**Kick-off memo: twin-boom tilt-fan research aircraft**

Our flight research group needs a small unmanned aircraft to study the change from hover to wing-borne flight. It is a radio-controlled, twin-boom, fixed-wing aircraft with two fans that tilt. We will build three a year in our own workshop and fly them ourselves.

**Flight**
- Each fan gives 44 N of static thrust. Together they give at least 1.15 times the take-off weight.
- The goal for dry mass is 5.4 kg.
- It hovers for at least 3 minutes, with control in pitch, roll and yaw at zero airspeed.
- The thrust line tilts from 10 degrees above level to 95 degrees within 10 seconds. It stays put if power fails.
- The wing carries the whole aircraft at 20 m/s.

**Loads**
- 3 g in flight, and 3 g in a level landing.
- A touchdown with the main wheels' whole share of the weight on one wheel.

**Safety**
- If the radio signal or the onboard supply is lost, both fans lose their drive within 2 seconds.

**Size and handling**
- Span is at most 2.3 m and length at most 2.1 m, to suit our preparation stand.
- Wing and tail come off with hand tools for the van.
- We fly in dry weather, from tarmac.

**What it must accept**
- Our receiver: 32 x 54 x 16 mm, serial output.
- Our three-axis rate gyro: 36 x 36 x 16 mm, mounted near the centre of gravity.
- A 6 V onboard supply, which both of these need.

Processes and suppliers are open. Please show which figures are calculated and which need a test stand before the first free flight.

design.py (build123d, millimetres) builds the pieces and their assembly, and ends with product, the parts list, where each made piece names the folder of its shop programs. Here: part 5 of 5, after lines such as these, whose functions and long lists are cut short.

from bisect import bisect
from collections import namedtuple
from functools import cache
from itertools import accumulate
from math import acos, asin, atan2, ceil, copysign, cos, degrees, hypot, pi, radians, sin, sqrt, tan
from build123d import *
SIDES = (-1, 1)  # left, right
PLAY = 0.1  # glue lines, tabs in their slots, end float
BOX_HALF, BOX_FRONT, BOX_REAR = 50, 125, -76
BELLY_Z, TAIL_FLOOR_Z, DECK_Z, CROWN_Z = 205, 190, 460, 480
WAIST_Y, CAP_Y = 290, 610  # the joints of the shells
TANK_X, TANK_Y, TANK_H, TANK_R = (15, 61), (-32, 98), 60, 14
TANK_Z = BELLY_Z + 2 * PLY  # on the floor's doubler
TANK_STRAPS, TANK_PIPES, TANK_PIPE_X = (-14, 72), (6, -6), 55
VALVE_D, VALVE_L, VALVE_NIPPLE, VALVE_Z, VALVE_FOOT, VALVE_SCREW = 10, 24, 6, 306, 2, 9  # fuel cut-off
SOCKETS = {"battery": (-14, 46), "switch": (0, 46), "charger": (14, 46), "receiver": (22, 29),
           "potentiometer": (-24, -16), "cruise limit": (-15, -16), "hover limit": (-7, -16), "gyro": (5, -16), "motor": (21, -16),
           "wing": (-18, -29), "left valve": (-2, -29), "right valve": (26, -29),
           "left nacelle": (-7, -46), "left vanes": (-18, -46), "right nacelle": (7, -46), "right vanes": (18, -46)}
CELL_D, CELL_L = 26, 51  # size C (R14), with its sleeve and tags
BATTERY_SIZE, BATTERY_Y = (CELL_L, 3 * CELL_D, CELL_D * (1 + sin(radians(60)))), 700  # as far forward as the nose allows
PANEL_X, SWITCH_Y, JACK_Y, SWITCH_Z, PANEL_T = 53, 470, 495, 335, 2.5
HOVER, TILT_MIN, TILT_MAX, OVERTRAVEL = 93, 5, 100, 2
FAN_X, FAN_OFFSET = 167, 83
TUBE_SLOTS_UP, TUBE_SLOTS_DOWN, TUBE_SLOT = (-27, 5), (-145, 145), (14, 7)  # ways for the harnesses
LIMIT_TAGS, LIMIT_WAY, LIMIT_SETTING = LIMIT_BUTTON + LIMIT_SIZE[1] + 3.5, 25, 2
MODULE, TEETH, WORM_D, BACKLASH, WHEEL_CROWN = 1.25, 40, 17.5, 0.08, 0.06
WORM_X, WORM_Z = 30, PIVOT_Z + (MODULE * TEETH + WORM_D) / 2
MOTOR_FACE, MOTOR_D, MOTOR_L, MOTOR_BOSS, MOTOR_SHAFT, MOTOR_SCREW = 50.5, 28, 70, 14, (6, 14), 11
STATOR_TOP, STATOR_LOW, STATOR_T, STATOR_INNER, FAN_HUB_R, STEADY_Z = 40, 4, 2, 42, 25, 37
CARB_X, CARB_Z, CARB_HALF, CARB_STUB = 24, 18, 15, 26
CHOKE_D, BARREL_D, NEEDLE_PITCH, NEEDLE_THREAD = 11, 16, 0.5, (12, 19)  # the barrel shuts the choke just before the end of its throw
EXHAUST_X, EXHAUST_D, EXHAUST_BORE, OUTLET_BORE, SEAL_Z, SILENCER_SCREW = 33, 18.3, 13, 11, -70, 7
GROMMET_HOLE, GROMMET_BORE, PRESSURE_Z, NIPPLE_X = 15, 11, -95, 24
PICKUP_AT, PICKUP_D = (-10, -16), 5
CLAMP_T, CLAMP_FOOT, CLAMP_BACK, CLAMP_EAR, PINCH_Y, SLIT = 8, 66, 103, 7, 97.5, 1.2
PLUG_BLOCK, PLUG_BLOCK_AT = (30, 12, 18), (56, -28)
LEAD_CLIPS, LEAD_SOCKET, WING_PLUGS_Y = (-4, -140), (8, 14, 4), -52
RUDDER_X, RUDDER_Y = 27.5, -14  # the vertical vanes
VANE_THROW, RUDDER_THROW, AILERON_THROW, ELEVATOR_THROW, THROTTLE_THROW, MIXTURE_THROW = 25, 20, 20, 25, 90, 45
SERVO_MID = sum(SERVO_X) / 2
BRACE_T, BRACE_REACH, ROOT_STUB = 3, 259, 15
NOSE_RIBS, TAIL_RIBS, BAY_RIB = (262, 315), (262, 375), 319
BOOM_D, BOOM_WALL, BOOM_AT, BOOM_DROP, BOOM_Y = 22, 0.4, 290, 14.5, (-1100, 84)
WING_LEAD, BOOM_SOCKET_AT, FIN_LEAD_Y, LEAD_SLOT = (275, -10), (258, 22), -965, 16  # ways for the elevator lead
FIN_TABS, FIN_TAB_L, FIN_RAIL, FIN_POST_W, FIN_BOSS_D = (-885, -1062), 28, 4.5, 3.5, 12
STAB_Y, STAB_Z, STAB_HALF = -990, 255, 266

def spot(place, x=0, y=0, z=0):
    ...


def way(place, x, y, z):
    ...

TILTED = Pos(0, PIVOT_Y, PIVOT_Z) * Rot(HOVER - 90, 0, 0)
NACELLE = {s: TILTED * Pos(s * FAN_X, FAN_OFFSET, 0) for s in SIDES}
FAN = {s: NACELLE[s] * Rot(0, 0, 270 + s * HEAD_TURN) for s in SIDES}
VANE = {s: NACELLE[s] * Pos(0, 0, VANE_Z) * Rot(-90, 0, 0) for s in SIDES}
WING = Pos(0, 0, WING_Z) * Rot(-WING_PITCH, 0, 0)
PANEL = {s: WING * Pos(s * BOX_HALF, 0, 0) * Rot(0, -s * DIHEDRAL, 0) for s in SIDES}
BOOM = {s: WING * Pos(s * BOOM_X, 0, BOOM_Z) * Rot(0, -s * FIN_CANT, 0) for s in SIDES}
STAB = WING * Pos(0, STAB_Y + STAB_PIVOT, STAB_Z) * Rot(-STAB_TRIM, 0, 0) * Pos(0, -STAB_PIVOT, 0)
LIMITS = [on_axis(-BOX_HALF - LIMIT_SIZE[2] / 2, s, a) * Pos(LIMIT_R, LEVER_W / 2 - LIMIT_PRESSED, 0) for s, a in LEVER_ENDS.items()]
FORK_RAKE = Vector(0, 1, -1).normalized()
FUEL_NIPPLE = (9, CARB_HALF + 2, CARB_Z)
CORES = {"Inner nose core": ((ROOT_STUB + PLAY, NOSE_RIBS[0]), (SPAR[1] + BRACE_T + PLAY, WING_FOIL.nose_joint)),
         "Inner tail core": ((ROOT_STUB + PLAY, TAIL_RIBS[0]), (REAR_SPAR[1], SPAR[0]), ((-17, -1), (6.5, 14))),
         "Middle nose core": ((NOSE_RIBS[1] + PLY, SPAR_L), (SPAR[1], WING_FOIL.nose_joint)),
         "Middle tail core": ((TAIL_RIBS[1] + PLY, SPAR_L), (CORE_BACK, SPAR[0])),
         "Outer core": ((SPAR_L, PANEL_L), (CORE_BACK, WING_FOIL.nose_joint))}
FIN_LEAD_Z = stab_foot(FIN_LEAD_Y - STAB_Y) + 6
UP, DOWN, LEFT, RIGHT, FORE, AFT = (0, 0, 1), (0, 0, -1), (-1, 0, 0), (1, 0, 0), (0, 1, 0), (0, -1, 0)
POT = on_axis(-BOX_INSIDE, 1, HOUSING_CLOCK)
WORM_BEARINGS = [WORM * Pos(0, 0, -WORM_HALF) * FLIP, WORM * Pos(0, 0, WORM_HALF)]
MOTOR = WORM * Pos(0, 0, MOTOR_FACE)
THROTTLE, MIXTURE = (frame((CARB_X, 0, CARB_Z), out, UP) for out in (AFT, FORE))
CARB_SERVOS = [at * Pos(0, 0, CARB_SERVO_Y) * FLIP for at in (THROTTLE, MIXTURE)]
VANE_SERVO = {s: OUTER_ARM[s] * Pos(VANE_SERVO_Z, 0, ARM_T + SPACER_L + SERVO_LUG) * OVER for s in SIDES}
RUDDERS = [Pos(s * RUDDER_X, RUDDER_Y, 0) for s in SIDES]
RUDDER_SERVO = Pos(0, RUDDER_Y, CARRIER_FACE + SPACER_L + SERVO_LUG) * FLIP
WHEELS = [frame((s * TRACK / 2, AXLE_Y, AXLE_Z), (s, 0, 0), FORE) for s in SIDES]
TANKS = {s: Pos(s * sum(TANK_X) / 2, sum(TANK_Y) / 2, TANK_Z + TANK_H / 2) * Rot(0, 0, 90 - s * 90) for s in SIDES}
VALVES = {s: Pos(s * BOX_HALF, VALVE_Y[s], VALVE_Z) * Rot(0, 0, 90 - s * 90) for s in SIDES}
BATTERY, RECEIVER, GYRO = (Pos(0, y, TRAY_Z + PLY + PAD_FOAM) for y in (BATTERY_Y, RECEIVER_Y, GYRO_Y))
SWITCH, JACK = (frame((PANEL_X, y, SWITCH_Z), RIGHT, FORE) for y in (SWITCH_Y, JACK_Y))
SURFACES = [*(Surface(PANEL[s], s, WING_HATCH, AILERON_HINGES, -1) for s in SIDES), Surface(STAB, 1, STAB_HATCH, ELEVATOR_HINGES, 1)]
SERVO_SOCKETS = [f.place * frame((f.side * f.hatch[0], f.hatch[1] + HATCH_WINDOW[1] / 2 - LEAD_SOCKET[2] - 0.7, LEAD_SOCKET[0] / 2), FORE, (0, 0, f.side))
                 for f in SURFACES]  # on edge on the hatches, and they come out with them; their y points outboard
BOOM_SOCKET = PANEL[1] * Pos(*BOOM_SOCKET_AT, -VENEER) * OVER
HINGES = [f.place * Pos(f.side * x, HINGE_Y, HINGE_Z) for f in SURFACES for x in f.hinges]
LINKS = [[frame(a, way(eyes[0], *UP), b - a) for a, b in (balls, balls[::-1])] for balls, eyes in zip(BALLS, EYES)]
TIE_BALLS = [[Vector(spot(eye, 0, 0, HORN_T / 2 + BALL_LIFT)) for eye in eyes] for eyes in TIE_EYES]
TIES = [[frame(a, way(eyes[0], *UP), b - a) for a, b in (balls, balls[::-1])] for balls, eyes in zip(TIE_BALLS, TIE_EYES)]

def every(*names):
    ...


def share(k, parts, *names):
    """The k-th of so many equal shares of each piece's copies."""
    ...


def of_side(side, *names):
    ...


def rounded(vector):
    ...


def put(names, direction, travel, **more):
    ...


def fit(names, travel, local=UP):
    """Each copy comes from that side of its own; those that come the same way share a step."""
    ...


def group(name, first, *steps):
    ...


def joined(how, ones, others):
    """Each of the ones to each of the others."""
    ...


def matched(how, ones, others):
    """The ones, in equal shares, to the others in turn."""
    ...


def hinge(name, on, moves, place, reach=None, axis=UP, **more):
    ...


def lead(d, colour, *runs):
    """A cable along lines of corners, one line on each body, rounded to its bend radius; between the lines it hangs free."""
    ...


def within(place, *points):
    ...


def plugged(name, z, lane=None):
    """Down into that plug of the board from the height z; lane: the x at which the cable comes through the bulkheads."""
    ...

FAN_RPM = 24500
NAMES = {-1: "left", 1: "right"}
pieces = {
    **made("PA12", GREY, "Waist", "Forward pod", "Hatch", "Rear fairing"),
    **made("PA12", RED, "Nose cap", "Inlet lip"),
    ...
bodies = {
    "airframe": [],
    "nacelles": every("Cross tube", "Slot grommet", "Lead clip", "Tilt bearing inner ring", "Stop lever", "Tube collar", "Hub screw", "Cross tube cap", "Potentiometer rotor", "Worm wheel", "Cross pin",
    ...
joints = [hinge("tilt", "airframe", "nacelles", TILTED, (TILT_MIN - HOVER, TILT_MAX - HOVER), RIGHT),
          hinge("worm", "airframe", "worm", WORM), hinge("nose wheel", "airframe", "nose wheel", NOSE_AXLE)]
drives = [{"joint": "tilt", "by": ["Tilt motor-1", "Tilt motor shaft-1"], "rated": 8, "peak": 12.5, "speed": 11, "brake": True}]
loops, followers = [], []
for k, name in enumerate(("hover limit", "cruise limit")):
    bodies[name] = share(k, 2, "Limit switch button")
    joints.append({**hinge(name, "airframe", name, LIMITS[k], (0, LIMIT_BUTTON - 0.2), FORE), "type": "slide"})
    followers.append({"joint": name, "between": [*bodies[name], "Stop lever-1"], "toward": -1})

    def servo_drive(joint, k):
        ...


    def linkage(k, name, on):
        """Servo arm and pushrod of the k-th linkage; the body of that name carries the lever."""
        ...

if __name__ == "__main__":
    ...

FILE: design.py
    for k, s in enumerate(SIDES):
        side = NAMES[s]
        bodies[f"{side} wheel"] = of_side(s, "Main tyre", "Main hub")
        bodies[f"{side} fan"] = of_side(s, "Crankshaft", "Fan rotor", "Spinner nut")
        joints += [hinge(f"{side} wheel", "airframe", f"{side} wheel", WHEELS[k]), hinge(f"{side} fan", "nacelles", f"{side} fan", FAN[s])]
        drives.append({"joint": f"{side} fan", "by": of_side(s, "Engine", "Crankshaft"), "rated": 0.97, "peak": 0.97, "speed": FAN_RPM * 6})
        for n, (name, piece, at, throw, more) in enumerate((("throttle", "Throttle barrel", THROTTLE, (0, THROTTLE_THROW), {}),
                                                            ("mixture", "Mixture needle", MIXTURE, MIXTURE_THROW, {"type": "screw", "pitch": NEEDLE_PITCH}))):
            bodies[f"{side} {name}"] = of_side(s, piece) + share(2 * k + n, 4, "Torque rod", "Drive pin", "Engine servo output")
            joints.append(hinge(f"{side} {name}", "nacelles", f"{side} {name}", FAN[s] * at, throw, **more))
            drives.append({"joint": f"{side} {name}", "by": share(2 * k + n, 4, "Engine servo", "Engine servo output"), "rated": 0.18, "peak": 0.2, "speed": 400})
        vane, vertical = f"{side} vane", f"{side} vertical vanes"
        bodies[vane] = [*of_side(s, "Horizontal vane", "Vane carrier", "Carrier screw", "Vane spindle", "Spindle screw"), f"Servo-{k + 1}",
                        *share(k, 4, "Servo spacer", "Vane servo screw"), *share(4 + k, 6, "Vane lever", "Lever screw")]
        joints.append(hinge(vane, "nacelles", vane, VANE[s], VANE_THROW, RIGHT))
        linkage(k, vane, "nacelles")
        bodies[vertical] = [f"Servo arm-{k + 1}"]
        joints.append(hinge(vertical, vane, vertical, VANE[s] * RUDDER_SERVO, RUDDER_THROW))
        drives.append(servo_drive(vertical, k))
        for n, at in enumerate(RUDDERS):
            blade, tie, m = f"{side} vertical vane {n + 1}", f"{side} tie {n + 1}", 2 * k + n
            bodies[vertical] += share(2 * m, 8, "Tie ball", "Tie ball nut")
            bodies[blade] = share(m, 4, "Vertical spindle", "Half vane") + share(m, 6, "Vane lever", "Lever screw") + share(2 * m + 1, 8, "Tie ball", "Tie ball nut")
            bodies[tie] = share(m, 4, "Tie rod", "Tie link", "Tie link nut")
            joints += [hinge(blade, vane, blade, VANE[s] * at), hinge(tie, vertical, tie, TIES[m][0])]
            loops.append({"type": "ball", "between": [tie, blade], "at": rounded(TIE_BALLS[m][1]), "axis": rounded(way(TIES[m][1], *UP))})
    for k, (name, f) in enumerate(zip(("left aileron", "right aileron", "elevator"), SURFACES)):
        bodies[name] = [f"{name.capitalize()}-1", *share(k, 3, "Hinge tongue"), *every("Aileron skin", "Elevator skin", "Aileron horn", "Elevator horn")[k::3]]
        joints.append(hinge(name, "airframe", name, HINGES[3 * k + 1], AILERON_THROW if k < 2 else ELEVATOR_THROW, RIGHT))
        linkage(k + 2, name, "airframe")

    # ---- what holds without screws
    # Screws into metal and plain nuts get thread locker; the half vanes lie in the exhaust, and take an epoxy for 200 C.
    # The worm's shaft is a slide fit in its bearings, with retaining compound; the worm's ends take its thrust to the inner rings.
    # The tank straps pass through the floor, and are glued under it so that they stay when they are opened.
    joins = [
        *joined("glue", every("Front bulkhead", "Rear bulkhead", "Floor", "Wing deck"), every("Left frame", "Right frame")),
        *joined("glue", every("Tail keel", "Tail floor"), "Rear bulkhead-1"), *joined("glue", "Tail keel-1", "Tail floor-1"),
        *joined("glue", "Floor doubler-1", every("Floor", "Left frame", "Right frame")),
        *joined("glue", "Tray-1", every("Front bulkhead", "Waist bulkhead", "Nose bulkhead", "Battery pad", "Receiver pad", "Gyro pad")),
        *joined("glue", "Waist-1", every("Front bulkhead", "Waist bulkhead")), *joined("glue", "Forward pod-1", every("Waist bulkhead", "Nose bulkhead")),
        *joined("glue", "Gyro unit-1", "Gyro pad-1"), *joined("snap", "Switch-1", "Forward pod-1"),
        *joined("press", every("T-nut"), "Wing deck-1"), *joined("glue", "Wing plug block-1", "Wing deck-1"),

        *joined("press", every("Fork insert"), "Forward pod-1"), *matched("press", every("Shell insert"), every("Forward pod", "Nose cap")),
        *matched("press", every("Hatch insert"), every("Rear boom plate", "Servo plate")),
        *matched("glue", every("Lead socket"), [*every("Servo hatch"), "Lower doubler-2"]),
        *matched("glue", every("Lead clip"), every("Vane arm")[1:3]), *joined("snap", every("Slot grommet"), "Cross tube-1"),
        *matched("tie", every("Tank strap"), every("Fuel tank")), *joined("glue", every("Tank strap"), "Floor-1"),
        *joined("tie", every("Battery strap"), every("Battery", "Tray")), *joined("tie", "Receiver strap-1", "Receiver-1"),
        *joined("solder", every("Front strut", "Rear strut", "Keel lug", "Binding"), "Axle-1"), *matched("solder", every("Binding"), every("Front strut", "Rear strut")),
        *matched("press", every("Tilt bearing outer ring"), every("Stop housing", "Bearing housing")), *joined("press", every("Worm bearing outer ring"), "Drive plate-1"),
        *joined("press", every("Tilt bearing inner ring", "Potentiometer rotor", "Cross pin", "Cross tube cap"), "Cross tube-1"),
        *joined("glue", every("Worm bearing inner ring"), "Worm shaft-1"), *joined("press", "Worm pin-1", "Worm shaft-1"),
        *joined("clamp", every("Nacelle clamp"), "Cross tube-1"),
        *matched("press", every("Stator insert"), every("Stator")), *matched("glue", every("Ring dowel"), every("Fan ring")),
        *matched("press", every("Drive pin")[::2], [copy for s in SIDES for copy in of_side(s, "Throttle barrel", "Mixture needle")]),
        *matched("press", every("Drive pin")[1::2], every("Engine servo output")),
        *matched("glue", every("Fan ring"), every("Duct")), *matched("glue", every("Speed pickup"), every("Stator")),
        *matched("snap", every("Grommet"), every("Duct")), *matched("glue", every("Plug block"), every("Left box cover", "Right box cover")),
        *matched("press", every("Vane bush"), every("Vane arm")), *matched("glue", every("Half vane"), every("Vertical spindle")),
        *matched("glue", every("Pushrod stud"), every("Vane pushrod")),
        *matched("glue", every("Hinge fork"), every("Hinge block")),
        *(join for name in ("Hinge fork", "Hinge block") for join in matched("glue", every(name), every("Left rear spar", "Right rear spar", "Stabilizer spar"))),
        *matched("glue", every("Hinge block"), every("Wing lower skin", "Stabilizer lower skin")),
        *matched("glue", every("Hinge tongue"), every("Left aileron", "Right aileron", "Elevator")),
        *matched("glue", every("Aileron horn", "Elevator horn"), every("Left aileron", "Right aileron", "Elevator")),
        *matched("glue", every("Strip skin", "Aileron skin", "Elevator skin"), every("Trailing strip", "Left aileron", "Right aileron", "Elevator")),
        *joined("glue", "Wing brace-1", every("Wing spar", "Wing centre")), *joined("glue", "Wing centre-1", every("Wing lower skin", "Wing upper skin")),
        *joined("glue", every("Stabilizer lower skin", "Stabilizer upper skin"),
                every("Stabilizer spar", "Stabilizer rib", "Stabilizer leading edge", "Left stabilizer tip", "Right stabilizer tip")),
        *joined("glue", "Servo plate-1", "Stabilizer lower skin-1"),
    ]
    for s in SIDES:
        rear_spar_copy, edge = (f"{NAMES[s].capitalize()} {name}-1" for name in ("rear spar", "leading edge"))
        joins += [
            *joined("glue", of_side(s, "Wing lower skin", "Wing upper skin"), [*of_side(s, "Wing spar", "Nose rib", "Tail rib", *CORES), rear_spar_copy, edge]),
            *matched("glue", of_side(s, "Lower doubler", "Upper doubler"), of_side(s, "Wing lower skin", "Wing upper skin")),
            *joined("glue", of_side(s, "Front boom plate"), [*of_side(s, "Wing lower skin", "Wing spar", "Nose rib"), edge]),
            *joined("glue", of_side(s, "Rear boom plate"), [*of_side(s, "Wing lower skin", "Wing spar", "Tail rib", "Bay rib"), rear_spar_copy]),
            *joined("glue", of_side(s, "Bay rib"), of_side(s, "Wing upper skin")),
            *joined("glue", of_side(s, "Trailing strip"), rear_spar_copy), *joined("glue", of_side(s, "Wing tip"), [*of_side(s, "Outer core"), rear_spar_copy, edge]),
            *matched("press", of_side(s, "Boom T-nut"), of_side(s, "Front boom plate", "Rear boom plate")),
            *joined("clamp", of_side(s, "Front boom clamp", "Rear boom clamp"), of_side(s, "Boom")),
            *joined("glue", of_side(s, "Boom plug"), of_side(s, "Boom")), *joined("press", of_side(s, "Boom cap"), of_side(s, "Boom")),
            *joined("glue", of_side(s, "Boom", "Outer fin skin", "Inner fin skin"), of_side(s, "Fin frame")),
        ]

    # ---- order of assembly
    def ball_joints(k):
        """The k-th pushrod is made up to length, and bolted to both levers."""
        if k < 2:
            rod, studs = f"Vane pushrod-{k + 1}", share(k, 2, "Pushrod stud")
        else:
            rod, studs = every("Aileron pushrod", "Elevator pushrod")[k - 2], []
        ends = [put(share(2 * k + n, 10, "Ball link", "Ball stud"), way(at, *LEFT), 12) for n, at in enumerate(LINKS[k])]
        return [*group(f"pushrod {k + 1}", rod, fit(studs, 15), fit(share(k, 5, "Link nut"), 10, DOWN), *ends), *put(f"@pushrod {k + 1}", way(LINKS[k][0], *UP), 10), *fit(share(k, 5, "Ball nut"), 3)]

    def tie(m):
        """Likewise the m-th tie of the vertical vanes."""
        ends = [put(share(2 * m + n, 8, "Tie link", "Tie ball"), way(at, *LEFT), 8) for n, at in enumerate(TIES[m])]
        return [*group(f"tie {m + 1}", f"Tie rod-{m + 1}", fit(share(m, 4, "Tie link nut"), 8, DOWN), *ends), *put(f"@tie {m + 1}", way(TIES[m][0], *UP), 10),
                *fit(share(m, 4, "Tie ball nut"), 3)]

    def fan_unit(s):
        k, mine = s > 0, lambda *names: of_side(s, *names)
        up, forward, outward = way(FAN[s], *UP), way(NACELLE[s], *FORE), (s, 0, 0)
        side = NAMES[s]
        return [
            *group(f"{side} engine", mine("Engine mount"), put(mine("Engine", "Crankshaft", "Throttle barrel", "Mixture needle"), way(FAN[s], *RIGHT), 40),
                   fit(mine("Engine screw"), 14), fit(mine("Drive pin")[::2], 10), fit(mine("Exhaust O-ring"), 8, DOWN), fit(mine("Silencer"), 22, DOWN),
                   fit(mine("Silencer screw"), 12)),
            *group(f"{side} stator", mine("Stator"), fit(mine("Stator insert"), 8), fit(mine("Nose O-ring"), 6), fit(mine("Speed pickup"), 16, DOWN)),
            *(step for n in (0, 1) for step in group(f"{side} engine servo {n + 1}", share(2 * k + n, 4, "Engine servo", "Engine servo output"), fit([mine("Drive pin")[2 * n + 1]], 10))),
            *(step for n, arm in enumerate(mine("Vane arm")) for step in group(f"{side} arm {n + 1}", arm, fit([mine("Vane bush")[n]], 5, DOWN))),
            *group(f"{side} vane set", mine("Vane carrier"), fit(mine("Vertical spindle"), 60, DOWN), fit(share(k, 3, "Vane lever"), 44), fit(share(k, 3, "Lever screw"), 5),
                   fit(share(k, 4, "Servo spacer"), 5, DOWN), put(share(k, 7, "Servo", "Servo arm"), way(VANE[s], *UP), 45), fit(share(k, 4, "Vane servo screw"), 20),
                   tie(2 * k + 1), tie(2 * k), fit(mine("Horizontal vane"), 50, DOWN), fit(mine("Carrier screw"), 10), fit(mine("Half vane"), 36)),
            *group(f"{side} fan unit", mine("Duct"), put(f"@{side} engine", up, 200), put(f"@{side} stator", up, 80), fit(mine("Duct screw"), 8),
                   put(mine("Fan ring"), up, 60), fit(mine("Ring dowel"), 14),
                   put(mine("Inlet lip"), up, 40), fit(mine("Lip screw"), 22), fit(mine("Grommet"), 6), fit(mine("Torque rod"), 50),
                   *(put(f"@{side} engine servo {n + 1}", way(FAN[s], 0, 2 * n - 1, 0), 30) for n in (0, 1)),
                   fit(mine("Engine servo screw"), 10), fit(mine("Cylinder head"), 25), fit(mine("Head screw"), 20),
                   fit(mine("Glow plug"), 16), fit(mine("Fan rotor"), 60), fit(mine("Spinner nut"), 40),
                   *(put(f"@{side} arm {n + 1}", (2 * n - 1, 0, 0), 20) for n in (0, 1)), fit(mine("Arm screw"), 10), fit(mine("Lead clip"), 5),
                   put(f"@{side} vane set", way(FAN[s], *DOWN), 60), put(mine("Vane spindle"), outward, 140), fit(mine("Spindle screw"), 6),
                   fit(share(4 + k, 6, "Vane lever"), 8), fit(share(4 + k, 6, "Lever screw"), 5), fit(share(2 + k, 4, "Servo spacer"), 5, DOWN),
                   put(share(2 + k, 7, "Servo", "Servo arm"), outward, 30), fit(share(2 + k, 4, "Vane servo screw"), 20), ball_joints(k)),
            *put(f"@{side} fan unit", forward, 60),
        ]

    def surface(k, name):
        """Hinges, control surface, servo hatch and pushrod."""
        f = SURFACES[k]
        aft, down = way(f.place, *AFT), way(f.place, *DOWN)
        skin, horn = every("Aileron skin", "Elevator skin", "Aileron horn", "Elevator horn")[k::3]
        return [*(step for n in range(3) for step in put(share(3 * k + n, 9, "Hinge fork", "Hinge tongue"), aft, 15)),
                *group(name.lower(), f"{name}-1", put(skin, down, 5), put(horn, way(f.place, 0, 0, f.sense), 12)), *put(f"@{name.lower()}", aft, 20),
                *group(f"{name.lower()} hatch", f"Servo hatch-{k + 1}", [{"put": share(4 + k, 7, "Servo", "Servo arm"), "from": rounded(way(f.place, *UP)), "travel": 25}],
                       fit(share(k, 3, "Surface servo screw"), 11), put(f"Lead socket-{k + 1}", way(f.place, *UP), 10)),
                *put(f"@{name.lower()} hatch", down, 30), *fit(share(k, 3, "Servo hatch screw"), 8), *ball_joints(k + 2)]

    def panel(s):
        mine, side, up = lambda *names: of_side(s, *names), NAMES[s], way(PANEL[s], *UP)
        plates = [step for n, plate in enumerate(mine("Front boom plate", "Rear boom plate"))
                  for step in group(f"{side} boom plate {n + 1}", plate, fit(share(2 * (s > 0) + n, 4, "Boom T-nut"), 8, DOWN), fit(n * share(s > 0, 3, "Hatch insert"), 8))
                  + put(f"@{side} boom plate {n + 1}", up, 25)]
        return [*group(f"{side} panel", mine("Wing lower skin"), put([*mine("Wing spar"), f"{side.capitalize()} rear spar-1"], up, 10), put(mine("Nose rib", "Tail rib"), up, 25),
                       plates, put(mine("Bay rib") + share(s > 0, 3, "Hinge block"), up, 25), put(mine(*list(CORES)[:-1]), up, 25), put(mine("Outer core"), up, 25),
                       put(f"{side.capitalize()} leading edge-1", way(PANEL[s], *FORE), 10), put(mine("Wing upper skin"), up, 20),
                       fit(mine("Upper doubler"), 20), put(mine("Lower doubler"), way(PANEL[s], *DOWN), 5), fit(["Lead socket-4"] * (s > 0), 10),
                       put(mine("Trailing strip"), way(PANEL[s], *AFT), 10), put(mine("Strip skin"), way(PANEL[s], *DOWN), 5), put(mine("Wing tip"), way(PANEL[s], s, 0, 0), 10),
                       surface(s > 0, f"{side.capitalize()} aileron"), fit(mine("Front boom clamp", "Rear boom clamp"), 10, DOWN), fit(mine("Boom clamp screw"), 12)),
                *put(f"@{side} panel", way(PANEL[s], s, 0, 0), BRACE_REACH + 10)]

    def valve(s):
        return [*fit(of_side(s, "Fuel valve"), 15, RIGHT), *fit(of_side(s, "Valve screw"), 10), *fit(of_side(s, "Valve nut"), 5)]

    def boom(s):
        mine, side = lambda *names: of_side(s, *names), NAMES[s]
        return [*group(f"{side} fin", mine("Fin frame"), put(mine("Outer fin skin"), way(BOOM[s], s, 0, 0), 10), put(mine("Inner fin skin"), way(BOOM[s], -s, 0, 0), 10)),
                *group(f"{side} boom", mine("Boom"), fit(mine("Boom plug", "Boom cap"), 12), put(f"@{side} fin", way(BOOM[s], *UP), 30))]

    order = [
        {"put": ["Right frame-1"]}, *valve(1),
        *group("tilt motor", "Motor block-1", put(every("Tilt motor", "Tilt motor shaft"), FORE, 20), fit(every("Motor screw"), 12), put("Coupling-1", AFT, 12),
               fit(["Coupling screw-2"], 6)),
        *group("drive plate", "Drive plate-1", *(put(share(k, 2, "Worm bearing outer ring", "Worm bearing inner ring"), way(at, *DOWN), 8) for k, at in enumerate(WORM_BEARINGS)),
               put("@tilt motor", LEFT, 40), fit(every("Block screw"), 12)),
        *put("@drive plate", LEFT, 10), *put("Bearing housing-1", RIGHT, 10), *fit(every("Housing screw"), 12),
        *put(of_side(1, "Tilt bearing outer ring", "Tilt bearing inner ring"), RIGHT, 10),
        *group("cross tube", "Cross tube-1", put("Worm wheel-1", RIGHT, 165), fit(["Cross pin-2"], 30)), *put("@cross tube", LEFT, 140),
        *fit(every("Slot grommet")[:2], 5), *put("Worm-1", UP, 30), *put("Worm shaft-1", AFT, 60), *fit(["Worm pin-1"], 14), *fit(["Coupling screw-1"], 6),
        *put(every("Front bulkhead", "Rear bulkhead"), LEFT, 110),
        *group("floor", "Floor-1", put("Floor doubler-1", UP, 5), put("Gear bearer-1", DOWN, 5), fit(every("Bearer screw"), 12)), *put("@floor", LEFT, 110),
        *group("deck", "Wing deck-1", fit(every("T-nut"), 10, DOWN)), *put("@deck", LEFT, 110),
        *group("left side", "Left frame-1", put("Stop housing-1", LEFT, 10), put(every("Potentiometer", "Potentiometer rotor"), RIGHT, 10),
               fit(every("Housing bolt"), 18), fit(every("Housing nut"), 8), put(of_side(-1, "Tilt bearing outer ring", "Tilt bearing inner ring"), LEFT, 10),
               *(put(share(k, 2, "Limit switch", "Limit switch button"), LEFT, 10) for k in (0, 1)), fit(every("Limit switch screw"), 14), fit(every("Limit switch nut"), 5),
               valve(-1)),
        *put("@left side", LEFT, 140), *fit(every("Stop lever", "Tube collar"), 130), *fit(["Cross pin-4"], 30), *fit(every("Hub screw"), 6),
        *put("Tail keel-1", AFT, 10), *put("Tail floor-1", DOWN, 10), *put("Nut plate-1", RIGHT, 30),
        *group("main gear", "Axle-1", [{"put": ["Keel lug-1"], "along": "Axle-1"}], put("Front strut-1", (0, 0.5, 1), 20), put("Rear strut-1", (0, -1, 1), 20),
               [{"put": every("Binding"), "in_place": "wound"}],
               fit(every("Wheel collar")[::2], 50), *(put(of_side(s, "Main tyre", "Main hub"), (s, 0, 0), 45) for s in SIDES),
               fit(every("Wheel collar")[1::2], 12), fit(every("Collar screw"), 6)),
        *put("@main gear", DOWN, 20), *put(every("Front saddle", "Saddle"), DOWN, 12), *fit(every("Saddle screw"), 18),
        *put("Keel plate-1", RIGHT, 10), *fit(every("Keel bush"), 5), *fit(every("Keel screw"), 12), *fit(every("Keel nut"), 8),
        *fit(every("Fuel tank"), 50, RIGHT), {"put": every("Tank strap"), "in_place": "tied"},
        *put("Tray-1", FORE, 90), *put("Gyro pad-1", UP, 5), *put("Gyro unit-1", FORE, 90),
        *put("Waist-1", FORE, 610), *put("Waist bulkhead-1", FORE, 440),
        *put(every("Board spacer", "Receiver pad"), UP, 10), *fit(every("Tray screw"), 10), *put(every("Mixer board", "Receiver"), UP, 10), *fit(every("Board screw"), 8),
        *group("forward pod", "Forward pod-1", fit(every("Fork insert") + share(0, 2, "Shell insert"), 8), fit(every("Switch", "Charging socket"), 20), fit(every("Socket nut"), 12)),
        *put("@forward pod", FORE, 440), *put("Nose bulkhead-1", FORE, 120),
        *put("Battery pad-1", FORE, 130), *put("Battery-1", FORE, 130), {"put": every("Battery strap", "Receiver strap"), "in_place": "tied"},
        *group("nose wheel", "Nose sleeve-1", put(every("Nose tyre", "Nose hub"), RIGHT, 40)),
        *group("nose gear", "Nose fork-1", put("@nose wheel", FORK_RAKE, 50), fit(every("Nose bolt"), 48), fit(every("Nose nut"), 10)),
        *put("@nose gear", DOWN, 15), *put("Fork plate-1", DOWN, 10), *fit(every("Fork screw"), 12),
        *(step for s in SIDES for step in put(of_side(s, "Nacelle clamp"), (s, 0, 0), 20)), *fit(every("Cross pin")[::2], 30), *fit(every("Pinch screw"), 14),
        *fit(every("Cross tube cap"), 8), *fit(every("Slot grommet")[2:], 5),
        *fan_unit(-1), *fan_unit(1), *fit(every("Nacelle screw"), 12),
        *(step for k, name in enumerate(("Left box cover", "Right box cover"))
          for step in group(name.lower(), f"{name}-1", fit([f"Plug block-{k + 1}"], 30)) + put(f"@{name.lower()}", way(TILTED, *AFT), 40)),
        *fit(every("Cover screw"), 8), *put("Rear fairing-1", AFT, 250), *fit(every("Fairing screw"), 12),
        *put("Wing plug block-1", UP, 10),
        *group("wing", "Wing centre-1", put("Wing brace-1", way(WING, *DOWN), 35), panel(-1), panel(1)), *put("@wing", UP, 30), *fit(every("Wing bolt"), 30),
        *boom(-1), *boom(1),
        *group("stabilizer", "Stabilizer lower skin-1", put("Stabilizer spar-1", way(STAB, *UP), 10), put(every("Stabilizer rib") + share(2, 3, "Hinge block"), way(STAB, *UP), 20),
               group("servo plate", "Servo plate-1", fit(share(2, 3, "Hatch insert"), 8)), put("@servo plate", way(STAB, *UP), 20),
               put("Stabilizer leading edge-1", way(STAB, *FORE), 10), put("Stabilizer upper skin-1", way(STAB, *UP), 20),
               put("Left stabilizer tip-1", LEFT, 10), put("Right stabilizer tip-1", RIGHT, 10), surface(2, "Elevator")),
        *group("tail", "@right boom", put("@stabilizer", LEFT, 20), put("@left boom", LEFT, 20), fit(every("Fin screw"), 15)),
        *put("@tail", way(WING, *AFT), 170), *fit(every("Boom lock screw"), 12),
        *fit(every("Boom pinch screw"), 18), *fit(every("Boom pinch nut"), 8),
        *group("nose cap", "Nose cap-1", fit(share(1, 2, "Shell insert"), 8)), *put("@nose cap", FORE, 130),
        *fit(every("Nose cap screw"), 12), *put("Hatch-1", UP, 100), *fit(every("Hatch screw"), 12),
    ]

    # ---- cables
    # One rail: 6 V from the NiMH battery, through the board's 15 A fuse and the rocker switch (10 A), to the board's planes; 3.5 A in flight,
    # 10 A with every motor stalled. The battery is larger than a flight needs: it also balances the tail. The charging socket has a 3 A fuse.
    # 3.3 V, 30 mA: the board's regulator, for the controller and the potentiometer.
    # Tilt motor, 1.7 A in hover and 2.2 A near cruise: a MOSFET bridge (6 A) with interlocked gates, chopped at 3.3 A, behind a 4 A fuse; two single wires.
    # Potentiometer (ADC), two limit switches (in series, one input), gyro unit (I2C) and receiver (serial): a lead each to the board.
    # Each nacelle, 2.4 A peak behind a 4 A fuse: a four-core and a three-core harness, whose cores pass the cross tube's slots and pins before the plugs' housings go on, to its
    # plug block, which feeds the throttle, mixture and two vane servos and the speed pickup. Wing, 2.1 A peak behind a 3 A fuse: a five-core harness
    # to the plug block on the deck; flat leads go on to a socket on each servo's hatch, the elevator's by way of a socket beside the right boom.
    # The nacelles' plugs at the board and the wing's on the deck have a spare way, filled in the plug and without a pin in the socket:
    # the first on the left, the last on the right, the second for the elevator. Their housings, at the board too, are keyed to go in one way round only,
    # since a left plug turned end for end would match the right socket. So a crossed lead won't go in.
    # Fuel valves, 0.17 A each: a twin lead each, and one MOSFET that the controller must hold on.
    # The transmitter's cut, a lost signal or a stopped fan shuts the valves and both throttles. The tilt holds by its worm.
    # The glow plugs are heated from a ground supply, for starting only.
    # Fuel: each silencer's 4 kPa goes to its tank's vent, and lifts the fuel 150 mm (1.3 kPa) through the valve to the carburettor, in silicone lines.
    FLAT, HARNESS, FUEL_LINE, WIRE, TWIN, POWER = 1.3, 3.4, 4.8, 1.6, 1.8, 2.3
    SERVO_BASE = (SERVO_MID, 0, -18)
    plug_y, plug_z = BATTERY_Y - BATTERY_SIZE[1] / 2 - 4, spot(BATTERY, z=CELL_D / 2)[2]
    cables = [
        lead(2 * POWER, "red", ("airframe", (0, plug_y, plug_z), (0, CAP_Y - 10, plug_z), (-14, 565, 316), *plugged("battery", 316))),
        *(lead(POWER, "red", ("airframe", spot(SWITCH, s * 3.5, 0, -17), (2 * s, SWITCH_Y + s * 3.5, SWITCH_Z),
                              *(Vector(p) + (2 * s, 0, 0) for p in plugged("switch", SWITCH_Z - 10 - 3 * s)))) for s in SIDES),
        lead(2.4, "black", ("airframe", spot(JACK, z=-13), (14, JACK_Y, SWITCH_Z), *plugged("charger", 310))),
        lead(HARNESS, "black", ("airframe", (-11, WING_PLUGS_Y + PLUG_BLOCK[2] / 2, DECK_Z + 4), (-11, 5, DECK_Z + 4), (-18, 5, 410), *plugged("wing", 410))),
        lead(FLAT, "black", ("airframe", *within(RECEIVER, (0, -32, 8), (0, -50, 8)), (22, 455, 305), *plugged("receiver", 305))),
        lead(TWIN, "black", ("airframe", *within(GYRO, (0, 23, 8), (0, 70, 8)), (5, 190, 312), *plugged("gyro", 312))),
        lead(TWIN, "black", ("airframe", *within(POT, (-25, 0, 4), (-36, 0, 4)), (-28, 40, 304), *plugged("potentiometer", 304, -28))),
        lead(WIRE, "black", ("airframe", *within(LIMITS[0], (4, LIMIT_TAGS, 0), (4, LIMIT_WAY, 0), (4, LIMIT_WAY, 20)), (-33, -30, 310), *plugged("hover limit", 316, -31))),
        lead(WIRE, "black", ("airframe", *within(LIMITS[1], (4, LIMIT_TAGS, 0), (4, LIMIT_WAY, 0), (4, LIMIT_WAY, -20)), (-33, 100, 322), *plugged("cruise limit", 322, -33))),
        lead(TWIN, "black", ("airframe", *within(VALVES[-1], (0, 0, 0), (-12, 0, 0)), (-22, 50, 320), (-2, 130, 320), *plugged("left valve", 320))),
        lead(TWIN, "black", ("airframe", *within(VALVES[1], (0, 0, 0), (SOCKETS["right valve"][0] - BOX_HALF, 0, 0)), *plugged("right valve", VALVE_Z))),
        *(lead(WIRE, colour, ("airframe", *within(MOTOR, (0, s * 8, MOTOR_L + 3), (0, s * 8, 130)),
                              *(Vector(p) + (2 * s, 0, 0) for p in plugged("motor", 330 - 4 * s, WORM_X)))) for s, colour in zip(SIDES, ("red", "black"))),
    ]
    from_deck = lambda x: [(x, WING_PLUGS_Y, DECK_Z + PLUG_BLOCK[1]), (x, WING_PLUGS_Y, 478), (x, -26, 478), (x, -26, 425)]  # with slack to lift the wing
    for k, s in enumerate(SIDES):
        side, slot = NAMES[s], TUBE_SLOTS_UP[k]
        socket = lambda n, *corners: within(NACELLE[s], *((-s * x, y, z) for x, y, z in (
            (PLUG_BLOCK_AT[0] + 5.5 * n, PLUG_BLOCK[1] - CLAMP_BACK, PLUG_BLOCK_AT[1]), (PLUG_BLOCK_AT[0] + 5.5 * n, -68, PLUG_BLOCK_AT[1]), *corners)))
        round_duct = lambda z: [(66.5, -28, z), (66.5, 28, z), (28, 69, z), (-28, 69, z)]
        pipe = lambda n, top: within(TANKS[s], *((TANK_PIPE_X - sum(TANK_X) / 2, TANK_PIPES[n], TANK_H / 2 + z) for z in (10, top)))
        into = lambda servo, run=8: within(servo, Vector(SERVO_BASE) - (0, 0, run), SERVO_BASE)
        inboard, outboard = (FAN[s] * at for at in CARB_SERVOS[::s])
        cables += [
            *(lead(HARNESS, "black", ("airframe", *plugged(f"{side} {name}", 385)[::-1], (s * (11 + 2 * lane), 75, 385)),
                   ("nacelles", *within(TILTED, (slot - s * (3 - 2 * lane), 0, 30), (slot - s * (2 - 2 * lane), 0, -1), (slot + s * 14, 4.6 * lane, -1), (s * 55, 4.6 * lane, 0),
                                        (s * 110, 4.6 * lane, 0), (s * (145 + 2 * lane), 0, 1), (s * (145 + 2 * lane), 0, PLUG_BLOCK_AT[1] - 2 * lane),
                                        (s * (FAN_X - PLUG_BLOCK_AT[0] + PLUG_BLOCK[0] / 2), -15, PLUG_BLOCK_AT[1] - 2 * lane))))
              for name, lane in zip(("nacelle", "vanes"), SIDES)),
            lead(FLAT, "black", ("nacelles", *socket(2, (67, -68, 16)), *into(inboard))),
            lead(FLAT, "black", ("nacelles", *socket(1, *round_duct(-1)[:2]), *within(FAN[s], (-74, 0, CARB_Z + 3.8), (PICKUP_AT[0] - 30, 0, CARB_Z + 3.8),
                                                                                   (*PICKUP_AT, CARB_Z + 3.8), (*PICKUP_AT, STATOR_TOP - 12)))),
            lead(FLAT, "black", ("nacelles", *socket(0, *round_duct(-4), (-80, 60, 4)), *into(outboard))),
            lead(FLAT, "black", ("nacelles", *socket(-1, *round_duct(-7), (-69, 28, -8), (-102, 18, -40)), *into(VANE_SERVO[s]))),
            lead(FLAT, "black", ("nacelles", *socket(-2, (66.5, -12, -50), (66.5, 0, -110), (66.5, 0, -150), (66.5, 20, -158))),
                 (f"{side} vane", spot(VANE[s], -s * 45, RUDDER_Y, 49), *into(VANE[s] * RUDDER_SERVO, 13))),
            lead(FUEL_LINE, "white", ("airframe", *pipe(0, VALVE_Z - VALVE_L / 2 - VALVE_NIPPLE - TANK_Z - TANK_H))),
            lead(FUEL_LINE, "white", ("airframe", *within(VALVES[s], *((VALVE_D / 2 + PLAY, 0, VALVE_L / 2 + VALVE_NIPPLE + z) for z in (0, 6)))),
                 ("nacelles", *within(FAN[s], (-70, 2.6, CARB_Z - 1), (-42, 2.6, CARB_Z - 1), (-20, *FUEL_NIPPLE[1:]), FUEL_NIPPLE))),
            lead(FUEL_LINE, "white", ("airframe", *pipe(1, 18), Vector(pipe(1, 36)[1]) + (s * 18, 0, 0)),
                 ("nacelles", *within(FAN[s], (-70, -2.6, CARB_Z - 1), (-24, -2.6, CARB_Z - 1), (-24, 0, PRESSURE_Z), (EXHAUST_X - NIPPLE_X, 0, PRESSURE_Z)))),
            lead(FLAT, "black", ("airframe", *from_deck(s * 5.5), (s * 22, -12, 425),
                                 *within(PANEL[s], (-s * 28, -12, 11.5), (s * 280, -12, 11.5), (s * 312, -2, 12.5)), *within(SERVO_SOCKETS[k], (s * 9, 12.5, 2), (0, 12.5, 2), (0, 7, 2)))),
        ]
    cables += [
        lead(FLAT, "black", ("airframe", *from_deck(0), (14, -6, 420), *within(PANEL[1], (-36, -6, 9.5), (TAIL_RIBS[0] - 10, -6, 9.5), (*WING_LEAD, 9.5), (*WING_LEAD, -2.4)),
                             *within(BOOM_SOCKET, (0, -22, 2), (0, -7, 2)))),
        lead(FLAT, "black", ("airframe", *within(BOOM_SOCKET, (0, 7, 2), (0, 20, 2)),
                             *within(BOOM[1], (-24, BOOM_Y[1] + 20, 10), (0, BOOM_Y[1] + 20, 0), (0, 0, 0), (-6, FIN_TABS[0] + 40, 0), (-6, FIN_TABS[0] - 25, 0),
                                     (0, FIN_LEAD_Y + 25, 0), (0, FIN_LEAD_Y, 0), (0, FIN_LEAD_Y, FIN_LEAD_Z)),
                             *within(STAB, (STAB_HALF - 9, FIN_LEAD_Y - STAB_Y, 8.5)), *within(SERVO_SOCKETS[2], (4.5, 17, 2), (0, 11, 2), (0, 7, 2)))),
        *(lead(FLAT, "black", ("airframe", *within(at, (0, -7, 2), (0, -12.5, 2), (0, -12.5, -6.8)))) for at in SERVO_SOCKETS),
    ]

    def moment(turns, tilt=0, vanes=(0, 0), vertical=0, throttle=0, mixture=0, surfaces=0):
        move = {"tilt": tilt, "elevator": surfaces}
        for s, vane in zip(SIDES, vanes):
            move |= {f"{NAMES[s]} {joint}": value for joint, value in (("fan", 360 * turns), ("vane", vane), ("vertical vanes", vertical), ("throttle", throttle),
                                                                       ("mixture", mixture), ("aileron", s * surfaces))}
        return move

    cruise = TILT_MIN - HOVER
    show = [{"move": moment(2, vanes=(VANE_THROW, VANE_THROW), vertical=RUDDER_THROW, throttle=THROTTLE_THROW / 2, mixture=20), "seconds": 0.8},
            {"move": moment(4, vanes=(-VANE_THROW, VANE_THROW), vertical=-RUDDER_THROW), "seconds": 0.8},
            {"move": moment(9, cruise), "seconds": 2},
            {"move": moment(10, cruise, throttle=20, surfaces=AILERON_THROW), "seconds": 0.4},
            {"move": moment(11, cruise, throttle=20, surfaces=-AILERON_THROW), "seconds": 0.5},
            {"move": moment(15), "seconds": 1.7}]

    product = {
        "name": "Twin tilt-fan VTOL research model with twin booms",
        "yearly": 3,
        "balances": True,
        "pieces": pieces, "bodies": bodies, "joins": joins, "joints": joints, "loops": loops, "followers": followers, "drives": drives,
        "couples": [{"follows": "worm", "drive": "tilt", "ratio": TEETH, "between": ["Worm-1", "Worm wheel-1"]}],
        "cables": cables, "order": order, "show": show,
        # This build weighs 6.2 kg dry and 6.9 kg at take-off, with fuel, leads and paint; its engines are sized for that. The load is each fan's static thrust.
        "spec": {"grams": 5400, "volts": 6, "loads": [{"on": copy, "newtons": 44, "way": rounded(way(TILTED, *UP))} for copy in every("Engine")]},
    }
